We're bidding to supply a national postal operator with small parcel-handling robot arms: 250 arms a year, six joints each, so 1,500 joint drives. I need a strain wave gearhead with a flange output that bolts to a NEMA 23 stepper. The tender forbids tying the arm to one motor make, so it has to take 8 mm and 6.35 mm shafts up to 24 mm long. Their own fitters will swap motors on site with hand tools, and they don't want to regrease anything.

The ratings go into the bid and they'll test them: 80:1, 34 N m out for 0.6 N m in, up to 3,500 rpm at the motor, 74 N m at start and stop, 127 N m momentary, backlash under 30 arc seconds. The output must stand 145 N m of tilt with 2 kN sideways, and 3 kN pushing in. They ask for 10,000 hours at rated torque and 2,000 rpm. It works indoors in paper dust, in any position, with the housing anywhere from 0 to 70 °C. The arm's wall has an 85 H7 bore and four M8 bolts on a 72 mm square. The output face sits 27 mm in front of the wall's mounting face, with six M6 on a 45 mm circle and a 24 H7 pilot. Behind that face you have 100 mm square and 75 mm to the motor. Keep it under 2.5 kg, because each joint carries the next.

Works cost has to stay under 320 euros or we lose on price. We're a normal drives shop: sheet metal, welding, milling, grinding, turning, gear cutting, broaching and assembly, with outside foundries, forges, moulders, sintering, heat treatment, coating and bearing suppliers.

# The design

**What the ratings ask of each end**

34 N m from 0.6 N m at 80:1 needs 34 / (80 × 0.6) = 71 % efficiency. At that efficiency the motor side sees 1.3 N m at 74 N m and 2.2 N m at 127 N m. The output turns at 3,500 / 80 = 44 rpm. The hard cases are therefore torque in a thin cup, tilt at the output, and play at the teeth.

**1. A cup with its closed end on the output**

The flexible gear can be a cup, clamped at its centre, or a hat, clamped outside. The cup's thin end runs from Ø33 to about Ø49, 8 mm a side. The same width turned outward would put a hat's clamp at about Ø66, outside the Ø63 output flange. No hollow axis is asked for, so the cup wins, and its blind flange keeps the grease in.

The cup has 160 teeth and the fixed ring 162, so the ratio is 160 / 2 = 80. A bought flexible bearing, 35.56 x 49.06 x 7.2, sets the cup's bore at 49.05. Module 0.3 teeth then mesh near Ø50.8.

**2. A wall thin enough to flex, thick enough for 127 N m**

- The barrel is 0.35 thick. Springing it 0.32 gives 3 × E × (t/2) × w / r² = 3 × 210,000 × 0.175 × 0.32 / 24.7² = 58 MPa. Shear at 127 N m is 127,000 / (2π × 24.7² × 0.35) = 95 MPa.
- The end thins from 0.45 at the boss to 0.25 at Ø41, which spreads the bending. Shear is highest at Ø41: 74,000 / (2π × 20.5² × 0.25) = 112 MPa at 74 N m, and 192 at 127. This steel yields in shear at about 580.
- The material is 42CrMo4, tempered to 38 to 42 HRC before cutting, so no heat treatment follows to warp the wall.
- The sprung cup flares toward its mouth. The teeth taper against that, with a profile shift from 4.66 at the mouth to 5.12 at the run-out, so that the whole face bears.

**3. Under 30 arc seconds without ground teeth**

Grinding module 0.3 teeth would add cost. Instead the cup is hobbed and the ring broached, each held to ±0.008 over pins. Cups, rings and cams are then sorted in classes of 0.002 and matched to 0.002 of play at most: 0.002 / 25.4 rad = 16 arc seconds. A cam grinder would not pay at this volume either, so the oval, 36.22 x 34.92, is fine-milled to ±0.008 and gauged.

A cam fixed to the shaft would push every centring error into the mesh. A cross-slider lets it float 0.2 each way. Its play costs 2 × 0.02 / 17 rad / 80 = 6 arc seconds, or an estimated 11 at the limits.

**4. Tilt on one row of rollers**

Two thin ball bearings, 60 x 78 x 10, side by side have centres 10 mm apart. At 145 N m each would carry 145 / 0.010 = 14.5 kN, and they need 20 mm of height. One row of crossed rollers takes tilt across its Ø64.2 pitch circle: 2 × 145 / 0.0642 = 4.5 kN. It fits in the 10.4 mm between lip and seal.

Forty Ø5 rollers run directly in the output flange and the bearing ring, both 100Cr6, induction hardened and ground. Separate races would need more diameter inside the 85 mm bore. The rollers enter through an Ø8 side hole. A pinned plug, ground together with the ring, closes it.

**5. The motor shaft inside the input shaft**

A jaw coupling about 30 mm long, starting 3 mm from the motor face, would end at 33. The input bearing now starts at 18, so the gearhead would grow from 64 to 79 mm behind the wall, over the 75 allowed. Instead a slit sleeve takes the motor shaft, which reaches into the 6003 bearing. A collar with one M4 screw closes it, and a slit brass bush adapts it to 6.35 mm.

At 4.5 N m the screw pulls 4.5 / (0.2 × 0.004) = 5.6 kN. The grip is 2 × 0.15 × 5,600 × 0.004 = 6.7 N m on an 8 mm shaft and 5.3 on a 6.35 one, less what springs the collar shut, against 2.2 needed. That loss is still to be worked out, with every fit at its loosest.

**6. Joints under torque and tilt**

- Cup to flange: eight M5 on Ø24. At 9 N m each pulls 9 kN, so friction holds 8 × 9,000 × 0.15 × 0.012 = 130 N m. A ninth screw does not fit, since its Ø8.5 heads would overlap at an 8.2 mm pitch.
- Ring gear to housing: six M5 on Ø72. At 6 N m each pulls 6 kN: 6 × 6,000 × 0.15 × 0.036 = 194 N m against 129.
- Bearing ring to housing: six M4 on Ø78, outside the raceway. At 3.2 N m each pulls 4 kN. Tilt asks 4 × 145 / (6 × 0.078) = 1.2 kN of the worst one.

**7. Aluminium where nothing rolls**

The housing and motor adapter are 6061-T6. The adapter weighs about 0.45 kg; in steel it would be 1.3 kg and break the mass limit. The price is expansion. From 20 to 70 °C the housing's 56 mm bore outgrows the iron pilot by 56 × 12 × 10⁻⁶ × 50 = 0.034, and its 66 mm bore outgrows the steel one by 0.040. Both exceed the 0.02 press. When hot, the screws alone hold the centring: at the bearing ring by 6 × 4,000 × 0.15 = 3.6 kN of friction, against 2 kN of side load.

**Making 1,500 a year**

- Output flange, bearing ring: turned, drilled, hardened, ground. The flange's spigot and raceway are ground in one holding.
- Loading plug: turned, hardened, then ground with its ring; the two stay a pair.
- Housing: milled and turned. Motor adapter: turned.
- Circular spline: ductile iron, turned and broached straight through.
- Flexspline: turned and hobbed, its roots to be peened by an outside firm (not in the model yet), then gauged. Cam: turned, oval and slot milled, slot ground.
- Input shaft, cross slider: turned, milled, hardened where they rub, ground.
- Clamp collar: 42CrMo4, turned and slit. Cup retainer: C45, turned and drilled.
- Bought: rollers in five grades, flexible bearing, 6003, two lip seals, three O-rings, five circlips, shim washer, bush, four pins, 27 cap screws, access cap.
- There are no cables or hoses. The arm's wiring passes outside.

**Assembly and service**

1. Set the flange in the warmed bearing ring, load the graded rollers, pin the plug, check drag, grease, and press in the output seal.
2. Screw cup and retainer to the flange.
3. Draw the housing onto the ring, then the ring gear into the housing.
4. Build the input side in the adapter: seal, shaft, bearing, clamp, slider, then cam with its bearing.
5. Ease the cam into the greased cup while turning it, and screw on the adapter.
6. Run in; test drag, leakage and backlash.

To change a motor, the fitter pries out the side cap, turns the joint until the clamp screw faces the hole, loosens it and unbolts the motor. The joint turns only with the motor's brake released, and the brake then leaves with the motor, so a raised arm could fall on the fitter: it needs an adjustable prop that carries it from before the brake is released until the new motor holds it.

**Check against the brief**

- 80:1, wall and output interfaces: met. Both motor shafts: met in size, with room for 25 mm of length against 24; the clamp's grip on each is not shown until the loss in point 5 is known.
- Motor change with hand tools: missed in a closed 100 mm square. There is 7.5 mm beside the body, too little for the key, and the gearhead must come out first. The arm therefore needs an opening opposite the side hole, wide enough for cap, key and the screwdriver that pries the cap out.
- Room: met, 90 mm square and 64 mm behind the mounting face.
- Mass: estimated at 1.9 to 2.1 kg against 2.5; to be weighed.
- 34 N m from 0.6 N m: to be tested.
- 3,500 rpm: the input seal runs at π × 0.02 × 3,500 / 60 = 3.7 m/s; heating to be tested.
- 74 N m: missed on present estimates; to be tested with repeated starts. Unpeened, the tooth roots are estimated at 1.25 times their fatigue limit until run in. The cup's roots are therefore to be shot-peened, but the gain on teeth this small is not known: sample cups must stand those starts at 74 × 1.1 = 81 N m before they are run in. Peening may distort the thin rim and adds cost.
- 127 N m: to be tested. The cup screws hold 130 N m by friction, a 2 % margin, and need clean, dry faces. Friction and tightening scatter by more than that, so a diamond-coated friction shim must go between cup and flange, unless slip tests prove the bare joint.
- Tilt, side and end load: together 2 + 4.5 + 0.44 × 3 = 7.8 kN on an estimated static rating of 17 kN; to be tested.
- Backlash: to be tested at 70 °C, where the pilots loosen. Cold, it is 16 + 11 = 27 arc seconds at worst, with cam and shaft drawn toward the motor; every unit is tested.
- 10,000 hours: missed on present estimates, which give the flexible bearing 3,000 to 7,000. Only a life test can overturn that. The bearing must last up to 10,000 / 3,000 = 3.3 times as long in the same size, which calls for cleaner, remelted steel, proven in that test; if no maker offers it, would the operator accept a new gearhead every 3,000 hours?
- 0 to 70 °C: to be tested, because of the pilots in point 7.
- Dust and greasing: to be tested in every position. Lip seals and O-rings close the gear space, but the loading plug relies on its close fit. The motor face has no gasket, so dust there meets the input bearing's shields. The 21 g of grease is meant for life.
- 320 euros: not costed; pieces, purchases, sorting and assembly must be priced before the bid. Sorting instead of tooth grinding, the milled cam and bought bearings serve it. Peening, a friction shim and a flexible bearing of remelted steel work against it.
- Two limits for the bid: the gear can be driven backward, so a hanging load needs a motor brake, and the motor current must be limited to about 1.3 N m.

**Open points, not yet in the model that follows**

- Peening of the cups with its proof, and a longer-lived bearing: both hold up its release, the bearing unless the operator accepts the shorter life.
- Friction shim between cup and flange: it holds up the release too, unless slip tests prove the bare joint.
- Prop and opening: these belong to the arm and hold up motor changes on site, not the gearhead's release.

design.py (build123d, millimetres) builds the pieces and their assembly, and ends with product, the parts list, where each made piece names the folder of its shop programs. Its other words: bodies: what moves as one, the first standing still; joins: how the copies of a body hold; joints: a tree, each at 0 in the pose drawn; flexible: thin and springy; couples: gears, screws, belts and cables; order: each copy with the way it comes from, and how far; show: about six seconds of the product at work; stands: false if it is held, hung or bolted down; mounted: what a wall, door or bench holds; part_of: the larger machine; yearly: how many are made in a year; spec: the ratings, loads, sizes and flows of such a product; tolerances: datums, sizes and fits that matter, by piece. Part 1 of 2:

FILE: design.py
"""Strain wave gearhead, size 20, 80:1, with flange output, for a 57 mm (NEMA 23) stepper motor."""
import math

from build123d import *


# Heights above the motor face
Z_SPLINE = 37.5
Z_HOUSING = 54
Z_MOUNT = 64
Z_RING = 73
Z_RING_TOP = 89
Z_FACE = 91
Z_RACE = 80  # middle of the rollers
Z_CUP_SEAT = 75

# Edges, fits and holes
EDGE = 0.3
LEAD = 0.5  # lead-in of pilots and seats
NOSE = 0.4  # radius in turned corners
PILOT_GRIP = 0.02  # the two pilots between ring gear and output bearing are a light press, drawn home by their screws: no play
PILOT_PLAY = 0.03  # the adapter's pilot slides in; the cross-slider takes up its offset
RUN_OUT = 0.012  # of the seats that centre cup and ring gear on each other, each to its piece's datum
RIM_RUN_OUT = 0.025  # of the cup's thin rim to its boss
RACE_RA, OVAL_RA = 0.2, 0.8  # roughness of the raceways and of the cam's oval
PIN_PLAY = 0.1
PIN_GRIP = 0.01  # m6 dowels are pressed into holes reamed this much under size
DRILL_POINT = 140
SINK = 0.5  # a hole's mouth is countersunk this much wider
PITCH = {4: 0.7, 5: 0.8, 6: 1.0}
TAP_DRILL = {4: 3.3, 5: 4.2, 6: 5.0}
CLEARANCE = {4: 4.5, 5: 5.5}
COUNTERBORE = {4: 7.5, 5: 9.5}
HEAD = {4: (7, 3), 5: (8.5, 4)}  # ISO 4762: head diameter, key size
CORD, CORD_DEPTH, CORD_ROOM = 1.5, 1.2, 2  # O-rings and their seats

# Body and its pilots
BODY_D = 85
PILOT_D, PILOT_H = 56, 4
RING_PILOT_D = 66

# Output flange
FLANGE_D = 63
FLANGE_H = Z_FACE - Z_CUP_SEAT
OUTPUT_THREAD, OUTPUT_HOLES, OUTPUT_CIRCLE, OUTPUT_DEPTH = 6, 6, 45, 10
OUTPUT_PILOT_D, OUTPUT_PILOT_DEPTH = 24, 4
STEP_D, STEP_DEPTH = 16.5, 10
FLOOR_D, FLOOR_DEPTH = 16, 13.5
SPIGOT_D, SPIGOT_L = 16, 5.5  # centres the cup, H6/js5; ground in one holding with the raceway

# Crossed roller bearing
RACE_D = 64.2  # leaves 0.9 of room round the full row of rollers
RACE_GAP = (RACE_D - FLANGE_D) / 2  # from the pitch circle to each ring
ROLLERS, ROLLER_D, ROLLER_L = 40, 5, 4.8
# Both raceways are gauged over master rollers; each bearing then takes the one of five roller grades, 0.002 apart, that gives its preload
RACE_LIMIT = 0.006  # plus or minus, on each raceway's diameter
PRELOAD = 0.002  # across each roller, plus or minus 0.001; the bearing then drags 0.1 to 0.5 N m before it is sealed
VEE = (ROLLER_D - PRELOAD) / math.sqrt(2)  # from the pitch circle to a raceway's apex
RELIEF_W, RELIEF_DEPTH = 1, 3.6
PLUG_ANGLE, PLUG_D, PLUG_INNER, PLUG_OUTER = 90, 8, 32.6, 42
PLUG_PLAY = 0.005  # in its honed hole; plug and ring are pinned and ground as one, and stay a pair
PIN_D, PLUG_PIN_CIRCLE, PLUG_PIN_L, PLUG_PIN_OUT = 3, 77, 16, 3.5

# Bearing ring and output seal
RING_D = 84.8
RING_H = Z_RING_TOP - Z_RING
RING_LIP_D, RING_LIP_H = 62, 1.8  # the flange rests on this lip, 0.2 low, until the first rollers lift it
SEAL_D, SEAL_H, SEAL_SUNK, SEAL_LEAD = 70, 3.5, 0.3, 0.7
DUST_LIP, DUST_GROOVE = 0.5, 0.3  # the bead round the flange, and the groove that parts it from the seal's back
LIP_GRIP, CASE_GRIP = 0.3, 0.2  # on the diameter
RING_SCREW, RING_SCREWS, RING_CIRCLE, RING_THREAD_DEPTH = 4, 6, 78, 7  # the threads lie outside the raceway's hardened skin

# Housing
SQUARE, SQUARE_R, SQUARE_EDGE = 90, 9, 0.25
SQUARE_H = Z_MOUNT - Z_HOUSING
HOUSING_H = Z_RING - Z_HOUSING
MOUNT_HOLE, MOUNT_PITCH = 8.5, 72
RING_SEAT_DEPTH = PILOT_H + 0.5
RING_HEAD_DEPTH = 4.5
PIN_HOLE_DEPTH = 4.5

# Gear set: short involute teeth, shifted far out to mesh on a 50.8 circle
MODULE, PRESSURE_ANGLE = 0.3, 20
CUP_TEETH, SPLINE_TEETH = 160, 162
RATIO = CUP_TEETH / (SPLINE_TEETH - CUP_TEETH)
WAVE = 0.325  # the cam's rise at each end of the oval; it lifts the cup 0.32 over the balls, and the cup flares, to 0.37 at its mouth and 0.26 at the teeth's rear
CUP_TEETH_L, CUP_RUNOUT, CUP_BALLS_AT = 8, 1.5, 3.6  # from the cup's mouth
# The cup's teeth taper against that flare. A flank's gap is 0.0005 over the balls, 0.003 at the mouth and 0.007 at the rear
CUP_SHIFTS = ((0, 4.66), (CUP_BALLS_AT, 4.9), (CUP_TEETH_L + CUP_RUNOUT, 5.12))  # (place, shift), straight between
SPLINE_SHIFT = 4.99
CUP_TIP_D, TIP_RELIEF, TIP_RELIEF_FROM = 51.2, 0.1, 6  # the tips fall off toward both ends
SPLINE_TIP_D, SPLINE_ROOT_D = 51.1, 51.95
SPLINE_EASE, SPLINE_EASE_D = 0.03, 51.3  # the ring's flanks fall back toward their tips, clear of the cup's hobbed roots and of its entering tips
DEDENDUM, ROOT_ROUND = 1.25 * MODULE, 0.1  # the cup's roots, and the height of their rounding
OUTPUT_ANGLE = -5 * 360 / CUP_TEETH  # the flange stands five teeth round, so a tooth meets a gap on the cam's long axis
# Cups, ring gears and wave generators are gauged, sorted and matched, for 0 to 0.002 of play between the flanks: 16 arc seconds at most.
# That holds with cam and shaft drawn back toward the motor; further into the cup, the teeth run lightly preloaded
PINS_LIMIT = 0.008  # plus or minus, on each gear's size over 0.6 pins at the balls; sorted in classes of 0.002
OVAL_LIMIT = 0.008  # plus or minus, on the cam's profile; sorted by the long axis over its bearing, in classes of 0.002

# Grease, for life: mineral oil with lithium soap and pressure additives, NLGI 2; grams
GREASE = {"rollers and output seal": 3, "teeth": 2, "inside of the cup": 11, "flexible bearing": 3, "cross-slider and input seal": 2}

# Circular spline
SPLINE_H = Z_HOUSING - Z_SPLINE
SPLINE_TEETH_FROM, SPLINE_TEETH_TO, CUP_ROOM_D = 7, 17.5, 53
SPLINE_SCREW, SPLINE_SCREWS, SPLINE_CIRCLE, SPLINE_ANGLE = 5, 6, 72, 30
SPLINE_HEAD_DEPTH, SPLINE_THREAD_DEPTH = 5.5, 10.5
DOWEL_D, DOWEL_L, DOWEL_ANGLE = 4, 24, 15
BODY_SCREW_L = 20

# Flexspline and its retainer
CUP_L, CUP_BORE, CUP_WALL, CUP_KNEE, CUP_MOUTH = 30, 49.05, 0.35, 1, 0.2
DIAPHRAGM_ROOT, DIAPHRAGM_THIN, DIAPHRAGM_THIN_D = 0.45, 0.25, 41
BOSS_D, BOSS_H, BOSS_FILLET = 33, 3, 1
CUP_SCREW, CUP_SCREWS, CUP_CIRCLE, CUP_SCREW_L, CUP_THREAD_DEPTH = 5, 8, 24, 12, 7.5
CUP_PIN_CIRCLE, CUP_PIN_L, CUP_PIN_DEPTH = 27, 8, 5.5
CUP_PIN_ANGLE = 180 / CUP_SCREWS
RETAINER_H, RETAINER_BORE = 3, 16.2
Z_CUP = Z_CUP_SEAT - CUP_L
Z_RETAINER = Z_CUP_SEAT - BOSS_H - RETAINER_H

# Motor adapter; its face is NEMA 23
MOTOR_PILOT_D, MOTOR_PILOT_DEPTH = 38.1, 3
MOTOR_SCREW, MOTOR_PITCH, MOTOR_THREAD_DEPTH = 4, 47.14, 8
MOTOR_SHAFT_D, MOTOR_SHAFT_REACH = 8, 25
BUSH_BORE, BUSH_L, BUSH_RIM_D, BUSH_RIM_H, BUSH_SPRING = 6.35, 15, 10, 0.8, 0.02  # for a 1/4 inch shaft; pulled out for an 8 mm one
CLAMP_ROOM_D, CLAMP_ROOM_DEPTH = 36, 14
WEB_D, WEB_H, POCKET_D = 26, 1.5, 50
ADAPTER_SCREW, ADAPTER_SCREWS, ADAPTER_CIRCLE = 4, 6, 74
ADAPTER_HEAD_DEPTH, ADAPTER_THREAD_DEPTH = 24, 8
ACCESS_D, CAP_SEAT_D, CAP_SEAT_AT = 8, 11, 38
CAP_HEAD_H, CAP_STEM_L, CAP_GRIP = 1.5, 5, 0.3
NOTCH_W, NOTCH_L, NOTCH_UNDER = 5, 12, 1  # lets a screwdriver under the cap's head

# Input bearing 6003, lip seal 20 x 30 x 5 and circlips
BEARING_BORE, BEARING_D, BEARING_W, BEARING_SPLIT = 17, 35, 10, 22.8
BEARING_CORNER = 0.2  # at both shoulders; a 6003 takes 0.3 at most, ISO 582
Z_BEARING = 18
Z_SHOULDER = Z_BEARING + BEARING_W
TRACK_D, INPUT_SEAL_D, INPUT_SEAL_H = 20, 30, 5
Z_INPUT_SEAL = 29
Z_WEB = Z_INPUT_SEAL + INPUT_SEAL_H
BORE_CLIP = (37, 1.5, 3.4, 5.4)  # DIN 472 35: groove diameter, thickness, width, lug
SHAFT_CLIP = (16.2, 1, 2.3, 3.8)  # DIN 471 17
CAM_CLIP = (11.5, 1, 1.8, 3.3)  # DIN 471 12
COLLAR_CLIP = (10.5, 1, 1.8, 3.3)  # DIN 471 11
WAVE_CLIP = (32.3, 1.5, 3.8, 5.4)  # DIN 471 34
CLIP_PLAY = 0.1

# Input shaft and clamp collar
Z_SHAFT = 3
SLEEVE_D, SLEEVE_PLAY, SLEEVE_L, SLEEVE_SLIT_L, SLIT = 11, 0.01, 12, 11.5, 1
Z_DRIVER, DRIVER_H = 36, 3
STUB_D, Z_STUB_END = 12, 53
COLLAR_D, COLLAR_H, COLLAR_FLAT = 28, 10, 12.5
COLLAR_RELIEF_D, COLLAR_RELIEF_H = 11.4, 3.5  # the collar bears on the fingers alone, and leaves them 3 of free length
CLAMP_SCREW, CLAMP_SCREW_L, CLAMP_OFFSET, CLAMP_SEAT = 4, 12, 8.7, 4
KEY_D, KEY_L, KEY_AT, KEYWAY_W = 2.5, 8, 2.5, 2.7  # a pin near the collar's foot clocks it on the sleeve, and lets it on one way up only
Z_COLLAR = Z_SHAFT + SLEEVE_L - COLLAR_H
Z_CLAMP = Z_COLLAR + COLLAR_H / 2
Z_KEY = Z_COLLAR + KEY_AT
Z_KEYWAY_END = Z_KEY + KEYWAY_W / 2 + LEAD

# Cross-slider, cam and flexible bearing
SLIDER_D, SLIDER_BORE, SLIDER_H = 34, 20, 3
SLOT_W, SLOT_DEPTH, SLOT_END, LUG_H = 6, 3, 10.5, 2.7
LUG_PLAY = 0.02  # between hardened, ground flanks; both pairs give 6 arc seconds at the output, 11 at most
LUG_FROM, SLOT_CORNER = 13, 2.2
LUG_W, LUG_MIDDLE = SLOT_W - LUG_PLAY, (LUG_FROM + SLIDER_D / 2) / 2
Z_SLIDER = Z_DRIVER + DRIVER_H
Z_CAM = Z_SLIDER + SLIDER_H
CAM_D, CAM_BORE, CAM_H, CAM_RIM_D = 35.57, 12.4, 14.4, 38.5
CAM_BLANK_D, CAM_NECK_D, CAM_UNDERCUT, CAM_LEAD = 36.5, 34, 1, 1.1
CAM_POCKET_D, CAM_WEB = 22, 7
WASHER_D, WASHER_H = 18, 1
END_FLOAT = 0.2  # set by the choice of shim washer
Z_WASHER = Z_CAM + CAM_WEB + END_FLOAT
Z_CAM_CLIP = Z_WASHER + WASHER_H
WAVE_BORE, WAVE_D, WAVE_W = 35.56, 49.06, 7.2  # 0.01 tight on the cam and in the cup; each cam is paired with a bearing that keeps 0 to 0.015 of radial play on it
WAVE_RACE, BALLS, BALL_D, CAGE_W = 1.6, 23, 4.5, 1
BALL_TRACK = (WAVE_BORE + WAVE_D) / 2
CAM_SEAT_END = SLOT_DEPTH + WAVE_W
Z_WAVE = Z_CAM + SLOT_DEPTH


def polar(diameter, angle):
    return diameter / 2 * math.cos(math.radians(angle)), diameter / 2 * math.sin(math.radians(angle))


def bolt_circle(diameter, count, start=0):
    return [polar(diameter, start + 360 * k / count) for k in range(count)]


def square_pattern(pitch):
    return [(x * pitch / 2, y * pitch / 2) for x, y in ((1, 1), (-1, 1), (-1, -1), (1, -1))]


def oval(diameter):
    """The half axes of a circle that is sprung by the cam."""
    return diameter / 2 + WAVE, diameter / 2 - WAVE


def drilled_depth(thread, depth):
    """The core hole runs on three pitches past its thread."""
    return depth + 3 * PITCH[thread]


def point_length(diameter):
    return diameter / 2 / math.tan(math.radians(DRILL_POINT / 2))


def chamfered(corners):
    """Corners are (diameter, z), (diameter, z, chamfer) or (diameter, z, -radius). Gives (r, z, radius) with the chamfers cut."""
    spots, points = [Vector(c[0] / 2, c[1]) for c in corners], []
    for k, (corner, here) in enumerate(zip(corners, spots)):
        size = corner[2] if len(corner) > 2 else 0
        if size > 0:
            ends = [here + (other - here).normalized() * size for other in (spots[k - 1], spots[(k + 1) % len(spots)])]
            points += [(end.X, end.Y, 0) for end in ends]
        else:
            points.append((here.X, here.Y, -size))
    return points


def half_section(corners):
    """The sketch that a turned piece is revolved from."""
    points = chamfered(corners)
    with BuildSketch(Plane.XZ) as sketch:
        Polygon(*[p[:2] for p in points], align=None)
        for r, z, radius in points:
            if radius:
                fillet(sketch.vertices().sort_by_distance((r, z, 0))[0], radius)
    return sketch.sketch


def blind_hole(diameter, depth, sunk=True):
    """A drilled hole with its mouth at the origin, running down."""
    mouth = [(diameter + SINK, 0), (diameter, -SINK / 2)] if sunk else [(diameter, 0)]
    with BuildPart() as hole:
        revolve(half_section([(0, 0), *mouth, (diameter, -depth), (0, -depth - point_length(diameter))]), Axis.Z)
    return hole.part


def tapped_hole(thread, depth):
    core, end = TAP_DRILL[thread], drilled_depth(thread, depth)
    with BuildPart() as hole:
        revolve(half_section([(0, 0), (thread + SINK, 0), (thread, -SINK / 2), (thread, -depth), (core, -depth), (core, -end), (0, -end - point_length(core))]), Axis.Z)
    return hole.part


def upward(z):
    """Holes that enter a face at this height from below."""
    return Location((0, 0, z), (180, 0, 0))


def from_below(points, z=0):
    return Locations(*[Pos(x, y) * upward(z) for x, y in points])


def from_above(points, z):
    return Locations(*[(x, y, z) for x, y in points])


def involute_outline(teeth, shift, inner_d, outer_d, tip_d=None):
    """Points round a wheel with a gap on +X; they also bound the ring that it would fill. A flank is three points, and a fourth at a ring's eased tip."""
    pitch_r, pressure = MODULE * teeth / 2, math.radians(PRESSURE_ANGLE)
    thickness = MODULE * (math.pi / 2 + 2 * shift * math.tan(pressure))
    involute = lambda angle: math.tan(angle) - angle
    half = lambda r: thickness / 2 / pitch_r + involute(pressure) - involute(math.acos(pitch_r * math.cos(pressure) / r))
    radii = [inner_d / 2, (inner_d + outer_d) / 4, outer_d / 2]
    eased = [(tip_d / 2, half(tip_d / 2) + 2 * SPLINE_EASE / tip_d)] if tip_d else []
    flank = eased + [(r, half(r)) for r in radii]
    tooth = [(r, -angle) for r, angle in flank] + flank[::-1]
    return [polar(2 * r, 360 * (k + 0.5) / teeth + math.degrees(angle)) for k in range(teeth) for r, angle in tooth]


def toothed(points):
    """The face inside the ring gear's outline: curved flanks with a straight relief, flat tips and roots."""
    gaps = [points[k:k + 8] for k in range(0, len(points), 8)]
    edges = []
    for gap, following in zip(gaps, gaps[1:] + gaps[:1]):
        edges += [Edge.make_line(*gap[:2]), Edge.make_three_point_arc(*gap[1:4]), Edge.make_line(*gap[3:5]),
                  Edge.make_three_point_arc(*gap[4:7]), Edge.make_line(*gap[6:]), Edge.make_line(gap[-1], following[0])]
    return Face(Wire(edges))


def tooth_gap(z, shift):
    """The section of the cup's gap on +X, as the hob leaves it at this height: two flanks and a rounded root."""
    root = MODULE * (CUP_TEETH / 2 + shift) - DEDENDUM
    points = involute_outline(CUP_TEETH, shift, 2 * (root + ROOT_ROUND), CUP_TIP_D + TIP_RELIEF / 2)
    down, up = points[-3:], points[:3]
    with BuildSketch(Plane.XY.offset(z)) as gap:
        with BuildLine():
            ThreePointArc(*down)
            ThreePointArc(down[-1], (root, 0), up[0])
            ThreePointArc(*up)
            Line(up[-1], down[0])
        make_face()
    return gap.sketch


def raceway(side, z):
    """A 90 degree groove with a relief at its apex, upward; side is -1 on the flange and 1 in the ring."""
    at = lambda depth: RACE_D + 2 * side * depth
    lip, foot = VEE - RACE_GAP, VEE - RELIEF_W / 2
    return [(at(RACE_GAP), z - lip), (at(foot), z - RELIEF_W / 2), (at(RELIEF_DEPTH), z - RELIEF_W / 2),
            (at(RELIEF_DEPTH), z + RELIEF_W / 2), (at(foot), z + RELIEF_W / 2), (at(RACE_GAP), z + lip)]


RING_HOLES = bolt_circle(RING_CIRCLE, RING_SCREWS)
SPLINE_HOLES = bolt_circle(SPLINE_CIRCLE, SPLINE_SCREWS, SPLINE_ANGLE)
ADAPTER_HOLES = bolt_circle(ADAPTER_CIRCLE, ADAPTER_SCREWS)
CUP_HOLES = bolt_circle(CUP_CIRCLE, CUP_SCREWS)
LOAD_HOLES = bolt_circle(OUTPUT_CIRCLE, OUTPUT_HOLES)
MOUNT_HOLES = square_pattern(MOUNT_PITCH)
MOTOR_HOLES = square_pattern(MOTOR_PITCH)
PLUG_PIN_AT = polar(PLUG_PIN_CIRCLE, PLUG_ANGLE)
DOWEL_AT = polar(SPLINE_CIRCLE, DOWEL_ANGLE)
CUP_PIN_AT = polar(CUP_PIN_CIRCLE, CUP_PIN_ANGLE)
SPLINE_OUTLINE = involute_outline(SPLINE_TEETH, SPLINE_SHIFT, SPLINE_EASE_D, SPLINE_ROOT_D, SPLINE_TIP_D)
CORD_STEP = 2 * CORD_ROOM
RACE_NOTE = f"raceway, pitch diameter {RACE_D} +/-{RACE_LIMIT} over master rollers, run-out {RUN_OUT} to seat and pilot, Ra {RACE_RA}; gauge every piece"
OVAL_NOTE = f"oval {CAM_D + 2 * WAVE:g} x {CAM_D - 2 * WAVE:g}, profile +/-{OVAL_LIMIT} on a form tester, Ra {OVAL_RA}"


def make_output_flange():
    """Inner ring of the crossed roller bearing, with the spigot that centres the cup. Origin: the flexspline's seat."""
    top = FLANGE_H
    with BuildPart() as flange:
        revolve(half_section([
            (0, -SPIGOT_L), (SPIGOT_D, -SPIGOT_L, LEAD), (SPIGOT_D, 0, -NOSE), (FLANGE_D, 0, EDGE),
            *raceway(-1, Z_RACE - Z_CUP_SEAT), (FLANGE_D, top, EDGE),
            (OUTPUT_PILOT_D, top, EDGE), (OUTPUT_PILOT_D, top - OUTPUT_PILOT_DEPTH, -NOSE),  # pilot 24 H7
            (STEP_D, top - OUTPUT_PILOT_DEPTH, EDGE), (STEP_D, top - STEP_DEPTH),
            (FLOOR_D, top - STEP_DEPTH - (STEP_D - FLOOR_D) / 2), (FLOOR_D, top - FLOOR_DEPTH, -LEAD), (0, top - FLOOR_DEPTH)]), Axis.Z)
        with from_above(LOAD_HOLES, top):
            add(tapped_hole(OUTPUT_THREAD, OUTPUT_DEPTH), mode=Mode.SUBTRACT)
        with from_below(CUP_HOLES):
            add(tapped_hole(CUP_SCREW, CUP_THREAD_DEPTH), mode=Mode.SUBTRACT)
        with from_below([CUP_PIN_AT]):
            add(blind_hole(PIN_D - PIN_GRIP, CUP_PIN_DEPTH + 1), mode=Mode.SUBTRACT)
    return flange.part


def make_bearing_ring():
    """Outer ring of the crossed roller bearing. Origin: its seat on the housing."""
    race, seal_floor, bore = Z_RACE - Z_RING, RING_H - SEAL_SUNK - SEAL_H, RACE_D + 2 * RACE_GAP
    pilot = RING_PILOT_D + PILOT_GRIP
    with BuildPart() as ring:
        revolve(half_section([
            (RING_LIP_D, -PILOT_H, EDGE), (pilot, -PILOT_H, LEAD), (pilot, 0, -NOSE), (RING_D, 0, EDGE), (RING_D, RING_H, EDGE),
            (SEAL_D, RING_H, SEAL_LEAD), (SEAL_D, seal_floor, -NOSE), (bore, seal_floor, EDGE),
            *reversed(raceway(1, race)), (bore, RING_LIP_H, -NOSE), (RING_LIP_D, RING_LIP_H, EDGE)]), Axis.Z)
        with from_below(RING_HOLES):
            add(tapped_hole(RING_SCREW, RING_THREAD_DEPTH), mode=Mode.SUBTRACT)
        with BuildSketch(Plane.XZ):  # loading hole
            with Locations((0, race)):
                Circle(PLUG_D / 2)
        extrude(amount=-RING_D / 2, mode=Mode.SUBTRACT)
        with from_below([PLUG_PIN_AT]):
            add(blind_hole(PIN_D - PIN_GRIP, PLUG_PIN_L - PLUG_PIN_OUT + 1), mode=Mode.SUBTRACT)
    return ring.part


def make_loading_plug():
    """Closes the loading hole and carries the raceway across it, flush with the ring's. Origin: the bearing's centre."""
    with BuildPart() as plug:
        with BuildSketch(Plane.XZ.offset(-PLUG_INNER)):
            Circle((PLUG_D - PLUG_PLAY) / 2)
        extrude(amount=PLUG_INNER - PLUG_OUTER)
        chamfer(plug.edges().filter_by(GeomType.CIRCLE), EDGE)
        revolve(half_section([(RACE_D, -VEE), *raceway(1, 0)[1:-1], (RACE_D, VEE)]), Axis.Z, mode=Mode.SUBTRACT)
        with Locations(PLUG_PIN_AT):
            Hole(PIN_D / 2, PLUG_D)  # honed H5, which the m6 pin fills without play
    return plug.part


def make_housing():
    """Square mounting flange with its locating collar, 85 h7. Origin: the underside."""
    with BuildPart() as housing:
        with BuildSketch():
            RectangleRounded(SQUARE, SQUARE, SQUARE_R)
            with Locations(*MOUNT_HOLES):
                Circle(MOUNT_HOLE / 2, mode=Mode.SUBTRACT)
        extrude(amount=SQUARE_H)
        chamfer(housing.edges().group_by(Axis.Z)[0] + housing.edges().group_by(Axis.Z)[-1], SQUARE_EDGE)
        revolve(half_section([(0, 0), (BODY_D + 2, 0), (BODY_D + 2, SQUARE_H), (BODY_D, SQUARE_H, -NOSE), (BODY_D, HOUSING_H, EDGE), (0, HOUSING_H)]), Axis.Z)
        top_step, seat = HOUSING_H - CORD_DEPTH, HOUSING_H - RING_SEAT_DEPTH
        revolve(half_section([  # pilots and O-ring seats
            (0, 0), (PILOT_D + CORD_STEP, 0), (PILOT_D + CORD_STEP, CORD_DEPTH, -NOSE), (PILOT_D, CORD_DEPTH, EDGE),
            (PILOT_D, seat, EDGE), (RING_PILOT_D, seat, -NOSE), (RING_PILOT_D, top_step, EDGE),
            (RING_PILOT_D + CORD_STEP, top_step, -NOSE), (RING_PILOT_D + CORD_STEP, HOUSING_H), (0, HOUSING_H)]), Axis.Z, mode=Mode.SUBTRACT)
        with from_below(RING_HOLES):
            CounterBoreHole(CLEARANCE[RING_SCREW] / 2, COUNTERBORE[RING_SCREW] / 2, RING_HEAD_DEPTH, HOUSING_H)
        with from_below(SPLINE_HOLES):
            add(tapped_hole(SPLINE_SCREW, SPLINE_THREAD_DEPTH), mode=Mode.SUBTRACT)
        with from_below([DOWEL_AT]):
            add(blind_hole(DOWEL_D + PIN_PLAY, PIN_HOLE_DEPTH), mode=Mode.SUBTRACT)
        with from_above([PLUG_PIN_AT], HOUSING_H):
            add(blind_hole(PIN_D + PIN_PLAY, PLUG_PIN_OUT + 0.5), mode=Mode.SUBTRACT)
    return housing.part


def make_circular_spline():
    """Origin: the underside."""
    top, pilot = SPLINE_H + PILOT_H, PILOT_D + PILOT_GRIP
    with BuildPart() as spline:
        revolve(half_section([
            (PILOT_D + CORD_STEP, 0), (BODY_D, 0, EDGE), (BODY_D, SPLINE_H, EDGE), (pilot, SPLINE_H, -NOSE), (pilot, top, LEAD),
            (CUP_ROOM_D, top, EDGE), (CUP_ROOM_D, SPLINE_TEETH_TO, -NOSE), (SPLINE_TIP_D, SPLINE_TEETH_TO, EDGE), (SPLINE_TIP_D, SPLINE_TEETH_FROM),
            (PILOT_D, SPLINE_TEETH_FROM, -NOSE), (PILOT_D, CORD_DEPTH, EDGE), (PILOT_D + CORD_STEP, CORD_DEPTH, -NOSE)]), Axis.Z)
        with from_below(SPLINE_HOLES):
            CounterBoreHole(CLEARANCE[SPLINE_SCREW] / 2, COUNTERBORE[SPLINE_SCREW] / 2, SPLINE_HEAD_DEPTH, SPLINE_H)
        with from_below(ADAPTER_HOLES):
            add(tapped_hole(ADAPTER_SCREW, ADAPTER_THREAD_DEPTH), mode=Mode.SUBTRACT)
        with from_below([DOWEL_AT]):
            CounterSinkHole((DOWEL_D - PIN_GRIP) / 2, (DOWEL_D - PIN_GRIP + SINK) / 2, SPLINE_H, 90)
        extrude(toothed(SPLINE_OUTLINE), amount=top, dir=(0, 0, 1), mode=Mode.SUBTRACT)
    return spline.part


def make_flexspline():
    """The toothed cup, round as it is made; the cam springs it oval. Origin: the open end."""
    floor, barrel, ends = CUP_L - BOSS_H, CUP_BORE + 2 * CUP_WALL, CUP_TIP_D - TIP_RELIEF
    with BuildPart() as gap:
        loft([tooth_gap(z, shift) for z, shift in CUP_SHIFTS], ruled=True)
    with BuildPart() as cup:
        revolve(half_section([
            (CUP_BORE, 0, CUP_MOUTH), (ends, 0, CUP_MOUTH), (CUP_TIP_D, CUP_BALLS_AT), (CUP_TIP_D, TIP_RELIEF_FROM), (ends, CUP_TEETH_L),
            (barrel, CUP_TEETH_L + CUP_RUNOUT), (barrel, floor + DIAPHRAGM_THIN, -CUP_KNEE - DIAPHRAGM_THIN),
            (DIAPHRAGM_THIN_D, floor + DIAPHRAGM_THIN), (BOSS_D, floor + DIAPHRAGM_ROOT, -BOSS_FILLET), (BOSS_D, CUP_L, EDGE),
            (SPIGOT_D, CUP_L, LEAD), (SPIGOT_D, floor, EDGE), (CUP_BORE, floor, -CUP_KNEE)]), Axis.Z)
        with from_above(CUP_HOLES, CUP_L):
            Hole(CLEARANCE[CUP_SCREW] / 2, BOSS_H + 1)
        with from_above([CUP_PIN_AT], CUP_L):
            CounterSinkHole((PIN_D + PIN_PLAY) / 2, (PIN_D + PIN_PLAY + SINK) / 2, BOSS_H + 1, 90)
        with PolarLocations(0, CUP_TEETH):
            add(gap.part, mode=Mode.SUBTRACT)
    return cup.part


def make_cup_retainer():
    """Clamps the cup's boss with a rounded edge; it fits either way up. Origin: the screws' side."""
    with BuildPart() as retainer:
        revolve(half_section([(RETAINER_BORE, 0, EDGE), (BOSS_D, 0, -LEAD), (BOSS_D, RETAINER_H, -LEAD), (RETAINER_BORE, RETAINER_H, EDGE)]), Axis.Z)
        with from_below(CUP_HOLES):
            Hole(CLEARANCE[CUP_SCREW] / 2, RETAINER_H + 1)
    return retainer.part


def make_motor_adapter():
    """Takes the motor, the input bearing and the input seal. Origin: the motor face."""
    top, pilot, pocket = Z_SPLINE + PILOT_H, PILOT_D - PILOT_PLAY, Z_WEB + WEB_H
    groove_d, groove_from = BORE_CLIP[0], Z_BEARING - BORE_CLIP[1] - CLIP_PLAY
    with BuildPart() as adapter:
        revolve(half_section([
            (MOTOR_PILOT_D, 0, LEAD), (BODY_D, 0, LEAD), (BODY_D, Z_SPLINE, EDGE),  # NEMA 23 pilot
            (pilot, Z_SPLINE, -NOSE), (pilot, top, LEAD), (POCKET_D, top, EDGE), (POCKET_D, pocket, -NOSE),
            (WEB_D, pocket, EDGE), (WEB_D, Z_WEB, EDGE), (INPUT_SEAL_D, Z_WEB, -NOSE), (INPUT_SEAL_D, Z_SHOULDER, LEAD),
            (BEARING_D, Z_SHOULDER, -BEARING_CORNER), (BEARING_D, Z_BEARING), (groove_d, Z_BEARING), (groove_d, groove_from), (BEARING_D, groove_from),
            (BEARING_D, CLAMP_ROOM_DEPTH + 1), (CLAMP_ROOM_D, CLAMP_ROOM_DEPTH),
            (CLAMP_ROOM_D, MOTOR_PILOT_DEPTH, EDGE), (MOTOR_PILOT_D, MOTOR_PILOT_DEPTH, -NOSE)]), Axis.Z)
        with from_below(MOTOR_HOLES):  # NEMA 23 hole square
            add(tapped_hole(MOTOR_SCREW, MOTOR_THREAD_DEPTH), mode=Mode.SUBTRACT)
        with from_below(ADAPTER_HOLES):
            CounterBoreHole(CLEARANCE[ADAPTER_SCREW] / 2, COUNTERBORE[ADAPTER_SCREW] / 2, ADAPTER_HEAD_DEPTH, Z_SPLINE)
        with from_above([DOWEL_AT], Z_SPLINE):
            add(blind_hole(DOWEL_D + PIN_PLAY, PIN_HOLE_DEPTH), mode=Mode.SUBTRACT)
        with Locations(Location((CLAMP_OFFSET, BODY_D / 2, Z_CLAMP), (-90, 0, 0))):  # key hole to the clamp screw
            CounterBoreHole(ACCESS_D / 2, CAP_SEAT_D / 2, BODY_D / 2 - CAP_SEAT_AT, BODY_D / 2 - CLAMP_OFFSET)
        with BuildSketch(Plane.XZ.offset(NOTCH_UNDER - CAP_SEAT_AT)):  # pry notch
            with Locations((CLAMP_OFFSET, Z_CLAMP + NOTCH_L / 2)):
                SlotCenterToCenter(NOTCH_L, NOTCH_W, 90)
        extrude(amount=-BODY_D / 2, mode=Mode.SUBTRACT)
    return adapter.part


def make_input_shaft():
    """Cross-slit sleeve for the 8 mm motor shaft, bearing seat, seal track and slotted driver. Origin: the motor face."""
    neck, seat_clip, cam_clip = Z_SHAFT + SLEEVE_L, Z_BEARING - SHAFT_CLIP[1] - CLIP_PLAY, Z_CAM_CLIP + CAM_CLIP[1]
    sleeve, collar_clip = SLEEVE_D - SLEEVE_PLAY, Z_COLLAR - COLLAR_CLIP[1] - CLIP_PLAY
    with BuildPart() as shaft:
        revolve(half_section([
            (0, Z_SHAFT), (sleeve, Z_SHAFT, EDGE), (sleeve, collar_clip), (COLLAR_CLIP[0], collar_clip), (COLLAR_CLIP[0], Z_COLLAR), (sleeve, Z_COLLAR),
            (sleeve, neck, -NOSE), (BEARING_BORE, neck, LEAD),
            (BEARING_BORE, seat_clip), (SHAFT_CLIP[0], seat_clip), (SHAFT_CLIP[0], Z_BEARING), (BEARING_BORE, Z_BEARING),
            (BEARING_BORE, Z_SHOULDER, -BEARING_CORNER), (TRACK_D, Z_SHOULDER, LEAD), (TRACK_D, Z_DRIVER, -NOSE),
            (SLIDER_D, Z_DRIVER, EDGE), (SLIDER_D, Z_SLIDER, EDGE), (STUB_D, Z_SLIDER, -NOSE),
            (STUB_D, Z_CAM_CLIP - CLIP_PLAY), (CAM_CLIP[0], Z_CAM_CLIP - CLIP_PLAY), (CAM_CLIP[0], cam_clip), (STUB_D, cam_clip),
            (STUB_D, Z_STUB_END, LEAD), (0, Z_STUB_END)]), Axis.Z)
        with from_below([(0, 0)], Z_SHAFT):
            add(blind_hole(MOTOR_SHAFT_D, MOTOR_SHAFT_REACH - Z_SHAFT + 1), mode=Mode.SUBTRACT)
        with BuildSketch(Plane.XY.offset(Z_SHAFT)):
            Rectangle(2 * SLEEVE_D, SLIT)
            Rectangle(SLIT, 2 * SLEEVE_D)
        extrude(amount=SLEEVE_SLIT_L, mode=Mode.SUBTRACT)
        with BuildSketch(Plane.YZ):  # one slit is widened for the collar's pin
            with Locations((0, Z_SHAFT)):
                SlotOverall(2 * (Z_KEYWAY_END - Z_SHAFT), KEYWAY_W, 90)
        extrude(amount=-SLEEVE_D, mode=Mode.SUBTRACT)
        with BuildSketch(Plane.XY.offset(Z_DRIVER)):
            with PolarLocations(SLOT_END + SLOT_W, 2):
                RectangleRounded(2 * SLOT_W, SLOT_W, SLOT_CORNER)
        extrude(amount=DRIVER_H, mode=Mode.SUBTRACT)
    return shaft.part


def make_clamp_collar():
    """Draws the slit sleeve shut on the motor shaft; slack, it stays on by its pin and circlip. Origin: its middle."""
    half, land, step = COLLAR_H / 2, COLLAR_H / 2 - COLLAR_RELIEF_H, (COLLAR_RELIEF_D - SLEEVE_D) / 2
    with BuildPart() as collar:
        revolve(half_section([(SLEEVE_D, -half, EDGE), (COLLAR_D, -half, EDGE), (COLLAR_D, half, EDGE),
                              (COLLAR_RELIEF_D, half, EDGE), (COLLAR_RELIEF_D, land + step), (SLEEVE_D, land)]), Axis.Z)
        with BuildSketch(Plane.XZ.offset(-CLAMP_SEAT)):
            with Locations((CLAMP_OFFSET, 0)):
                Circle(COUNTERBORE[CLAMP_SCREW] / 2)
        extrude(amount=-COLLAR_D, mode=Mode.SUBTRACT)
        with BuildSketch(Plane.XZ):
            with Locations((CLAMP_OFFSET, 0)):
                Circle(CLEARANCE[CLAMP_SCREW] / 2)
        extrude(amount=-COLLAR_D, mode=Mode.SUBTRACT)
        with BuildSketch(Plane.XZ):
            with Locations((CLAMP_OFFSET, 0)):
                Circle(CLAMP_SCREW / 2)
        extrude(amount=COLLAR_D, mode=Mode.SUBTRACT)
        Box(COLLAR_D, SLIT, COLLAR_H, align=(Align.MIN, Align.CENTER, Align.CENTER), mode=Mode.SUBTRACT)
        split(bisect_by=Plane.YZ.offset(-COLLAR_FLAT))  # the pin is pressed flush with this flat
        with Locations(Location((-COLLAR_FLAT, 0, KEY_AT - half), (0, -90, 0))):
            CounterSinkHole((KEY_D - PIN_GRIP) / 2, (KEY_D - PIN_GRIP + SINK) / 2, COLLAR_FLAT, 90)
    return collar.part


def make_cross_slider():
    """Oldham ring: two lugs in the shaft's slots, two across them in the cam's. Origin: the disc's underside."""
    with BuildPart() as slider:
        top = SLIDER_H + LUG_H
        revolve(half_section([(SLIDER_BORE, -LUG_H), (SLIDER_D, -LUG_H, EDGE), (SLIDER_D, top, EDGE), (SLIDER_BORE, top)]), Axis.Z)
        for z, turn, height in ((0, 0, -LUG_H), (SLIDER_H, 90, LUG_H)):
            with BuildSketch(Plane.XY.offset(z)):
                Circle(SLIDER_D)
                with PolarLocations(LUG_FROM, 2, turn):
                    Rectangle(SLOT_W, LUG_W, align=(Align.MIN, Align.CENTER), mode=Mode.SUBTRACT)
            extrude(amount=height, mode=Mode.SUBTRACT)
    return slider.part


def make_cam():
    """The wave generator's oval, long axis on X; its bearing sits between the rim and a circlip. Origin: the slider's side."""
    seat, groove_end = SLOT_DEPTH + CAM_UNDERCUT, CAM_SEAT_END + WAVE_CLIP[1] + CLIP_PLAY
    with BuildPart() as cam:
        revolve(half_section([
            (CAM_BORE, 0, EDGE), (CAM_RIM_D, 0, EDGE), (CAM_RIM_D, SLOT_DEPTH), (CAM_NECK_D, SLOT_DEPTH), (CAM_NECK_D, seat), (CAM_BLANK_D, seat),
            (CAM_BLANK_D, CAM_SEAT_END, CAM_LEAD), (WAVE_CLIP[0], CAM_SEAT_END), (WAVE_CLIP[0], groove_end), (CAM_NECK_D, groove_end), (CAM_NECK_D, CAM_H, EDGE),
            (CAM_POCKET_D, CAM_H, EDGE), (CAM_POCKET_D, CAM_WEB, -NOSE), (CAM_BORE, CAM_WEB, EDGE)]), Axis.Z)
        with BuildSketch(Plane.XY.offset(seat)):
            Circle(CAM_RIM_D / 2)
            Ellipse(*oval(CAM_D), mode=Mode.SUBTRACT)
        extrude(amount=WAVE_W, mode=Mode.SUBTRACT)
        with BuildSketch():
            Rectangle(SLOT_W, 2 * CAM_RIM_D)
        extrude(amount=SLOT_DEPTH, mode=Mode.SUBTRACT)
    return cam.part


# Bought parts

def make_roller():
    with BuildPart() as roller:
        Cylinder(ROLLER_D / 2, ROLLER_L)
        chamfer(roller.edges().filter_by(GeomType.CIRCLE), EDGE)
    return roller.part


def make_wave_bearing_inner():
    """Inner race, balls and snap cage of the flexible bearing, oval as they sit on the cam."""
    with BuildPart() as inner:
        with BuildSketch():
            Ellipse(*oval(WAVE_BORE + 2 * WAVE_RACE))
            Ellipse(*oval(WAVE_BORE), mode=Mode.SUBTRACT)
        extrude(amount=WAVE_W)
        with BuildSketch(Plane.XY.offset(WAVE_W / 2 + CAGE_W / 2)):
            Ellipse(*oval(BALL_TRACK + CAGE_W))
            Ellipse(*oval(BALL_TRACK - CAGE_W), mode=Mode.SUBTRACT)
        extrude(amount=BALL_D / 2 + CAGE_W / 2)
        long, short = oval(BALL_TRACK)
        with Locations(*[Location((long * x, short * y, WAVE_W / 2), (0, 0, math.degrees(math.atan2(y, x)))) for x, y in bolt_circle(2, BALLS)]):
            Sphere(BALL_D / 2)
    return inner.part


def make_wave_bearing_outer():
    """Outer race of the flexible bearing, round as it is made; it turns with the cup, and the balls press both oval."""
    with BuildPart() as outer:
        with BuildSketch(Plane.XZ):
            with Locations((WAVE_D / 2, 0)):
                Rectangle(WAVE_RACE, WAVE_W, align=(Align.MAX, Align.MIN))
            chamfer(vertices().group_by(Axis.X)[-1], EDGE)
            with Locations((BALL_TRACK / 2, WAVE_W / 2)):
                Circle(BALL_D / 2, mode=Mode.SUBTRACT)
        revolve(axis=Axis.Z)
    return outer.part


def make_bearing_inner():
    with BuildPart() as ring:
        revolve(half_section([(BEARING_BORE, 0, EDGE), (BEARING_SPLIT, 0), (BEARING_SPLIT, BEARING_W), (BEARING_BORE, BEARING_W, EDGE)]), Axis.Z)
    return ring.part


def make_bearing_outer():
    """Outer ring with its two sunk shields."""
    bore, land = BEARING_SPLIT + 0.1, BEARING_D - 4.5
    with BuildPart() as ring:
        revolve(half_section([(bore, EDGE), (land, EDGE), (land, 0), (BEARING_D, 0, EDGE), (BEARING_D, BEARING_W, EDGE),
                              (land, BEARING_W), (land, BEARING_W - EDGE), (bore, BEARING_W - EDGE)]), Axis.Z)
    return ring.part


def lip_seal(shaft, outside, height):
    """A rotary shaft seal with its closed back and dust lip on top, and its main lip open downward."""
    wall, lip, case, bead = (outside - shaft) / 4, shaft - LIP_GRIP, outside + CASE_GRIP, shaft + 2 * DUST_LIP
    with BuildPart() as seal:
        revolve(half_section([
            (case, 0, EDGE), (case, height), (bead + 2 * DUST_GROOVE, height), (bead + DUST_GROOVE, height - DUST_GROOVE), (bead, height), (shaft, height), (shaft, height - 0.4),
            (shaft + 0.5 * wall, 0.6 * height), (lip, 0.25 * height), (shaft + 0.6 * wall, 0.1 * height), (shaft + 1.4 * wall, 0.1 * height),
            (shaft + 1.4 * wall, 0.65 * height), (outside - 1.2 * wall, 0.65 * height), (outside - 1.2 * wall, 0)]), Axis.Z)
    return seal.part


def make_output_seal():
    return lip_seal(FLANGE_D, SEAL_D, SEAL_H)


def make_input_seal():
    return lip_seal(TRACK_D, INPUT_SEAL_D, INPUT_SEAL_H)


def o_ring(bore):
    with BuildPart() as ring:
        Torus((bore + CORD) / 2, CORD / 2)
    return ring.part


def circlip(groove_d, thickness, width, lug, side):
    """DIN 471 on a shaft (side 1), DIN 472 in a bore (side -1), as it sits in its groove."""
    seated, free = (0, groove_d / 2), (-side * width / 5, groove_d / 2 + side * width * 0.8)
    eye_d = groove_d + side * lug
    with BuildPart() as clip:
        with BuildSketch():
            for (x, radius), mode in zip((free, seated)[::side], (Mode.ADD, Mode.SUBTRACT)):
                with Locations((x, 0)):
                    Circle(radius, mode=mode)
            with Locations(*[polar(eye_d, way * math.degrees(1.6 * lug / eye_d)) for way in (1, -1)]):
                Circle(lug / 2 - 0.1)
                Circle(lug / 4.5, mode=Mode.SUBTRACT)
            Rectangle(groove_d, 0.8 * lug, align=(Align.MIN, Align.CENTER), mode=Mode.SUBTRACT)
        extrude(amount=thickness)
    return clip.part


def make_washer():
    with BuildPart() as washer:
        with BuildSketch():
            Circle(WASHER_D / 2)
            Circle((STUB_D + PIN_PLAY) / 2, mode=Mode.SUBTRACT)
        extrude(amount=WASHER_H)
    return washer.part


def make_shaft_bush():
    """Slit reducing bush, sprung open so that it stays in the bore. Origin: the sleeve's end."""
    outside = MOTOR_SHAFT_D + BUSH_SPRING
    with BuildPart() as bush:
        revolve(half_section([(BUSH_BORE, -BUSH_RIM_H, EDGE), (BUSH_RIM_D, -BUSH_RIM_H), (BUSH_RIM_D, 0), (outside, 0), (outside, BUSH_L, EDGE), (BUSH_BORE, BUSH_L)]), Axis.Z)
        Box(BUSH_RIM_D, SLIT, 2 * BUSH_L, align=(Align.MIN, Align.CENTER, Align.CENTER), mode=Mode.SUBTRACT)
    return bush.part


def make_access_cap():
    """Push-in rubber plug. Origin: under its head."""
    stem, head = ACCESS_D + CAP_GRIP, CAP_SEAT_D - 0.5
    with BuildPart() as cap:
        revolve(half_section([(0, 0), (stem - 3, 0), (stem - 3, -CAP_STEM_L), (stem, -CAP_STEM_L, LEAD), (stem, 0), (head, 0), (head, CAP_HEAD_H, -LEAD), (0, CAP_HEAD_H)]), Axis.Z)
    return cap.part


def dowel(diameter, length):
    with BuildPart() as pin:
        Cylinder(diameter / 2, length, align=(Align.CENTER, Align.CENTER, Align.MIN))
        chamfer(pin.edges().filter_by(GeomType.CIRCLE), diameter / 10)
    return pin.part


def cap_screw(thread, length):
    head, key = HEAD[thread]
    with BuildPart() as screw:
        revolve(half_section([(0, -length), (thread, -length, 0.12 * thread), (thread, 0), (head, 0), (head, thread, thread / 10), (0, thread)]), Axis.Z)
        with BuildSketch(Plane.XY.offset(thread)):
            RegularPolygon(key / 2, 6, major_radius=False)
        extrude(amount=-0.55 * thread, mode=Mode.SUBTRACT)
    return screw.part

ROLLER_ANGLES = [360 * k / ROLLERS for k in range(ROLLERS)]  # from the loading hole

if __name__ == "__main__":
    roller, pilot_o_ring = make_roller(), o_ring(PILOT_D)
    body_screw, spline_screw, cup_screw = cap_screw(RING_SCREW, BODY_SCREW_L), cap_screw(SPLINE_SCREW, BODY_SCREW_L), cap_screw(CUP_SCREW, CUP_SCREW_L)
    output = Rot(0, 0, OUTPUT_ANGLE)
    assembly = Compound(children=[
        Location() * make_motor_adapter(),  # Motor adapter-1
        Pos(0, 0, Z_SPLINE) * make_circular_spline(),  # Circular spline-1
        Pos(0, 0, Z_HOUSING) * make_housing(),  # Housing-1
        Pos(0, 0, Z_RING) * make_bearing_ring(),  # Bearing ring-1
        Pos(0, 0, Z_RACE) * make_loading_plug(),  # Loading plug-1
        Pos(*PLUG_PIN_AT, Z_RING - PLUG_PIN_OUT) * dowel(PIN_D, PLUG_PIN_L),  # Plug pin-1
        Pos(*DOWEL_AT, Z_SPLINE - (DOWEL_L - SPLINE_H) / 2) * dowel(DOWEL_D, DOWEL_L),  # Spline dowel-1
        Pos(0, 0, Z_RING_TOP - SEAL_SUNK - SEAL_H) * make_output_seal(),  # Output seal-1
        upward(Z_WEB) * make_input_seal(),  # Input seal-1
        Pos(0, 0, Z_RING - CORD_DEPTH / 2) * o_ring(RING_PILOT_D),  # Ring O-ring-1
        *[Pos(0, 0, z + CORD_DEPTH / 2) * pilot_o_ring for z in (Z_HOUSING, Z_SPLINE)],  # Spline O-ring
        *[Pos(*at) * upward(Z_HOUSING + RING_HEAD_DEPTH) * body_screw for at in RING_HOLES],  # Ring screw
        *[Pos(*at) * upward(Z_SPLINE + SPLINE_HEAD_DEPTH) * spline_screw for at in SPLINE_HOLES],  # Spline screw
        *[Pos(*at) * upward(ADAPTER_HEAD_DEPTH) * body_screw for at in ADAPTER_HOLES],  # Adapter screw
        Pos(0, 0, Z_BEARING) * make_bearing_outer(),  # Input bearing outer ring-1
        Pos(0, 0, Z_BEARING - BORE_CLIP[1]) * circlip(*BORE_CLIP, -1),  # Bore circlip-1
        Location((CLAMP_OFFSET, CAP_SEAT_AT, Z_CLAMP), (-90, 0, 0)) * make_access_cap(),  # Access cap-1
        *[Rot(0, 0, PLUG_ANGLE + angle) * Pos(RACE_D / 2, 0, Z_RACE) * Rot(0, 45 if k % 2 else -45, 0) * roller for k, angle in enumerate(ROLLER_ANGLES)],  # Roller
        output * Pos(0, 0, Z_CUP_SEAT) * make_output_flange(),  # Output flange-1
        output * Pos(0, 0, Z_CUP) * make_flexspline(),  # Flexspline-1
        output * Pos(0, 0, Z_RETAINER) * make_cup_retainer(),  # Cup retainer-1
        output * Pos(*CUP_PIN_AT, Z_CUP_SEAT + CUP_PIN_DEPTH - CUP_PIN_L) * dowel(PIN_D, CUP_PIN_L),  # Cup dowel-1
        *[output * Pos(*at) * upward(Z_RETAINER) * cup_screw for at in CUP_HOLES],  # Cup screw
        Pos(0, 0, Z_WAVE) * make_wave_bearing_outer(),  # Wave bearing outer race-1
        Location() * make_input_shaft(),  # Input shaft-1
        Pos(0, 0, Z_BEARING) * make_bearing_inner(),  # Input bearing inner ring-1
        Pos(0, 0, Z_BEARING - SHAFT_CLIP[1]) * circlip(*SHAFT_CLIP, 1),  # Shaft circlip-1
        Pos(0, 0, Z_CLAMP) * make_clamp_collar(),  # Clamp collar-1
        Location((CLAMP_OFFSET, CLAMP_SEAT, Z_CLAMP), (-90, 0, 0)) * cap_screw(CLAMP_SCREW, CLAMP_SCREW_L),  # Clamp screw-1
        Location((-COLLAR_FLAT, 0, Z_KEY), (0, 90, 0)) * dowel(KEY_D, KEY_L),  # Collar pin-1
        Pos(0, 0, Z_COLLAR - COLLAR_CLIP[1]) * circlip(*COLLAR_CLIP, 1),  # Collar circlip-1
        Pos(0, 0, Z_SHAFT) * make_shaft_bush(),  # Shaft bush-1
        Pos(0, 0, Z_SLIDER) * make_cross_slider(),  # Cross slider-1
        Pos(0, 0, Z_CAM) * make_cam(),  # Cam-1
        Pos(0, 0, Z_WAVE) * make_wave_bearing_inner(),  # Wave bearing inner race-1
        Pos(0, 0, Z_CAM + CAM_SEAT_END) * circlip(*WAVE_CLIP, 1),  # Wave bearing circlip-1
        Pos(0, 0, Z_WASHER) * make_washer(),  # Cam washer-1
        Pos(0, 0, Z_CAM_CLIP) * circlip(*CAM_CLIP, 1),  # Cam circlip-1
    ])


def copies(name, count):
    return [f"{name}-{k + 1}" for k in range(count)]


def load_roller(k):
    """Through the loading hole, then round the raceway by the shorter way."""
    step, angle = {"put": [f"Roller-{k + 1}"], "from": [0, 1, 0], "travel": 20}, ROLLER_ANGLES[k]
    if angle:
        step["turn"] = {"at": [0, 0, Z_RACE], "axis": [0, 0, 1], "angle": -angle if angle <= 180 else 360 - angle}
    return step


def fit(diameter, z, size, run_out=None, ra=0.8):
    """A round seat; its run-out is measured to the piece's datums."""
    return {"at": [diameter / 2, 0, z], "size": size, "ra": ra, **({"position": run_out} if run_out else {})}


def face(at, limit):
    return {"at": at, "place": limit}


def flanks(points):
    """The faces on which the cross-slider's lugs slide."""
    return [face(at, LUG_PLAY / 5) for at in points]


def toleranced(seat, *features, note=None):
    """Datum A is the seating face, B the first feature. The note gives the limits of a profile that is neither cylinder nor plane."""
    return {"general": "ISO 2768-fH", "datums": [seat, features[0]["at"]], "features": list(features), **({"note": note} if note else {})}


ABOVE, BELOW, BEHIND = [0, 0, 1], [0, 0, -1], [0, 1, 0]
SIDES = square_pattern(2)
WAVE_BEARING = "flexible ball bearing 35.56 x 49.06 x 7.2, P5, radial play C3"

product = {
    "name": "Strain wave gearhead, size 20, 80:1, for a NEMA 23 stepper",
    "yearly": 1500,
    "pieces": {
        "Motor adapter": {"folder": "motor_adapter", "material": "aluminium 6061-T6", "finish": "aluminium"},
        "Circular spline": {"folder": "circular_spline", "material": "ductile iron", "finish": "blackened steel"},
        "Housing": {"folder": "housing", "material": "aluminium 6061-T6", "finish": "aluminium"},
        "Bearing ring": {"folder": "bearing_ring", "material": "bearing steel 100Cr6", "finish": "blackened steel"},
        "Loading plug": {"folder": "loading_plug", "material": "bearing steel 100Cr6", "finish": "blackened steel"},
        "Output flange": {"folder": "output_flange", "material": "bearing steel 100Cr6", "finish": "blackened steel"},
        # The cup is drawn round, as it is cut, from a blank that is tempered to 38 to 42 HRC beforehand
        "Flexspline": {"folder": "flexspline", "material": "alloy steel 42CrMo4", "finish": "steel", "flexible": True},
        "Cup retainer": {"folder": "cup_retainer", "material": "steel C45", "finish": "blackened steel"},
        "Input shaft": {"folder": "input_shaft", "material": "alloy steel 42CrMo4", "finish": "blackened steel"},
        "Clamp collar": {"folder": "clamp_collar", "material": "alloy steel 42CrMo4", "finish": "blackened steel"},
        "Cross slider": {"folder": "cross_slider", "material": "alloy steel 42CrMo4", "finish": "blackened steel"},
        # Tempered to 38 to 42 HRC like the cup; for want of a cam grinder its oval is fine-milled and gauged
        "Cam": {"folder": "cam", "material": "alloy steel 42CrMo4", "finish": "steel"},
        "Roller": {"bought": "cylindrical bearing roller 5 x 4.8, G2, sorted in grades of 0.002 from 4.996 to 5.004", "material": "bearing steel 100Cr6", "finish": "steel"},
        "Wave bearing inner race": {"bought": WAVE_BEARING, "material": "bearing steel 100Cr6", "finish": "steel", "grams": 21},
        "Wave bearing outer race": {"bought": WAVE_BEARING, "material": "bearing steel 100Cr6", "finish": "steel", "grams": 13},
        # Shielded and greased, with C3 clearance; k5 on the shaft, H7 in the adapter
        "Input bearing inner ring": {"bought": "BEARING 6003"},
        "Input bearing outer ring": {"bought": "BEARING 6003"},
        # A thin section, which the seal maker moulds to order
        "Output seal": {"bought": "rotary shaft seal 63 x 70 x 3.5, FKM", "material": "rubber FKM", "finish": "#7d4229 rubber"},
        "Input seal": {"bought": "rotary shaft seal 20 x 30 x 5, NBR", "material": "rubber NBR", "finish": "black rubber"},
        "Ring O-ring": {"bought": "ORING 66x1.5"},
        "Spline O-ring": {"bought": "ORING 56x1.5"},
        "Access cap": {"bought": "push-in rubber plug for an 8 mm hole", "material": "rubber NBR", "finish": "black rubber"},
        "Bore circlip": {"bought": "circlip DIN 472 35 x 1.5", "material": "spring steel", "finish": "blackened steel", "flexible": True},
        "Shaft circlip": {"bought": "circlip DIN 471 17 x 1", "material": "spring steel", "finish": "blackened steel", "flexible": True},
        "Cam circlip": {"bought": "circlip DIN 471 12 x 1", "material": "spring steel", "finish": "blackened steel", "flexible": True},
        "Collar circlip": {"bought": "circlip DIN 471 11 x 1", "material": "spring steel", "finish": "blackened steel", "flexible": True},
        "Wave bearing circlip": {"bought": "circlip DIN 471 34 x 1.5", "material": "spring steel", "finish": "blackened steel", "flexible": True},
        "Shaft bush": {"bought": "slit reducing bush 8 x 6.35 x 15, flanged", "material": "brass C360", "finish": "brass"},
        "Cam washer": {"bought": "shim washer DIN 988 12 x 18 x 1", "material": "spring steel", "finish": "steel"},
        "Plug pin": {"bought": "ISO2338 3x16"},
        "Cup dowel": {"bought": "ISO2338 3x8"},
        "Collar pin": {"bought": "ISO2338 2.5x8"},
        "Spline dowel": {"bought": "ISO2338 4x24"},
        # Class 12.9, with thread lock. M4: 3.2 N m on aluminium, 4.5 in the clamp. M5: 6 N m into aluminium, 9 on the cup
        "Ring screw": {"bought": "ISO4762 M4x20"},
        "Adapter screw": {"bought": "ISO4762 M4x20"},
        "Spline screw": {"bought": "ISO4762 M5x20"},
        "Cup screw": {"bought": "ISO4762 M5x12"},
        "Clamp screw": {"bought": "ISO4762 M4x12"},
    },
    "bodies": {
        "case": ["Housing-1"],
        "output": ["Output flange-1", "Flexspline-1", "Cup retainer-1", "Cup dowel-1", "Wave bearing outer race-1", *copies("Cup screw", CUP_SCREWS)],
        "input": ["Input shaft-1", "Input bearing inner ring-1", "Shaft circlip-1", "Clamp collar-1", "Clamp screw-1", "Collar pin-1", "Collar circlip-1",
                  "Shaft bush-1", "Cross slider-1", "Cam-1", "Wave bearing inner race-1", "Wave bearing circlip-1", "Cam washer-1", "Cam circlip-1"],
    },
    "joins": [
        ["Plug pin-1", "Bearing ring-1", "press"], ["Spline dowel-1", "Circular spline-1", "press"], ["Cup dowel-1", "Output flange-1", "press"],
        ["Output seal-1", "Bearing ring-1", "press"], ["Input seal-1", "Motor adapter-1", "press"], ["Access cap-1", "Motor adapter-1", "press"],
        ["Plug pin-1", "Loading plug-1", "press"], ["Collar pin-1", "Clamp collar-1", "press"], ["Shaft bush-1", "Input shaft-1", "press"],
        ["Bearing ring-1", "Housing-1", "press"], ["Circular spline-1", "Housing-1", "press"],
        ["Input bearing inner ring-1", "Input shaft-1", "press"], ["Wave bearing inner race-1", "Cam-1", "press"],
        ["Wave bearing outer race-1", "Flexspline-1", "press"],  # a push fit, gripped by the spring of the oval; it draws out by hand
        ["Bore circlip-1", "Motor adapter-1", "snap"], ["Shaft circlip-1", "Input shaft-1", "snap"], ["Cam circlip-1", "Input shaft-1", "snap"],
        ["Collar circlip-1", "Input shaft-1", "snap"], ["Wave bearing circlip-1", "Cam-1", "snap"], ["Clamp collar-1", "Input shaft-1", "clamp"],
    ],
    "joints": [
        {"name": "input", "type": "hinge", "on": "case", "moves": "input", "at": [0, 0, Z_BEARING + BEARING_W / 2], "axis": [0, 0, 1]},
        {"name": "output", "type": "hinge", "on": "case", "moves": "output", "at": [0, 0, Z_RACE], "axis": [0, 0, 1]},
    ],
    # The cam has no teeth: through its bearing it holds the cup in mesh with the circular spline at two places
    "couples": [{"follows": "output", "drive": "input", "ratio": -1 / RATIO, "between": ["Flexspline-1", "Cam-1"]}],
    "order": [
        {"put": ["Bearing ring-1"]},  # warmed by 30 degrees, so that the graded rollers run in freely
        {"put": ["Output flange-1"], "from": ABOVE, "travel": 30},
        *[load_roller(k) for k in sorted(range(ROLLERS), key=lambda k: abs(ROLLER_ANGLES[k] - 180))],
        {"put": ["Loading plug-1"], "from": BEHIND, "travel": 15},
        {"put": ["Plug pin-1"], "from": BELOW, "travel": 20},
        {"put": ["Output seal-1"], "from": ABOVE, "travel": 10},  # first check the drag, then grease the rollers and the seal's lips
        {"put": ["Cup dowel-1"], "from": BELOW, "travel": 10},
        {"put": ["Flexspline-1"], "from": BELOW, "travel": 10},
        {"put": ["Cup retainer-1"], "from": BELOW, "travel": 35},
        {"put": copies("Cup screw", CUP_SCREWS), "from": BELOW, "travel": 40},
        {"put": ["Ring O-ring-1"], "from": BELOW, "travel": 35},
        {"put": ["Housing-1"], "from": BELOW, "travel": 35},
        {"put": copies("Ring screw", RING_SCREWS), "from": BELOW, "travel": 40},
        {"group": "spline", "steps": [
            {"put": ["Circular spline-1"]},
            {"put": ["Spline dowel-1"], "from": BELOW, "travel": 25},
            {"put": ["Spline O-ring-1"], "from": ABOVE, "travel": 15}]},
        {"put": ["@spline"], "from": BELOW, "travel": 20},  # both sets of teeth filled with grease
        {"put": copies("Spline screw", SPLINE_SCREWS), "from": BELOW, "travel": 35},  # the cup's axis then lies within 0.02 of the ring gear's: check it
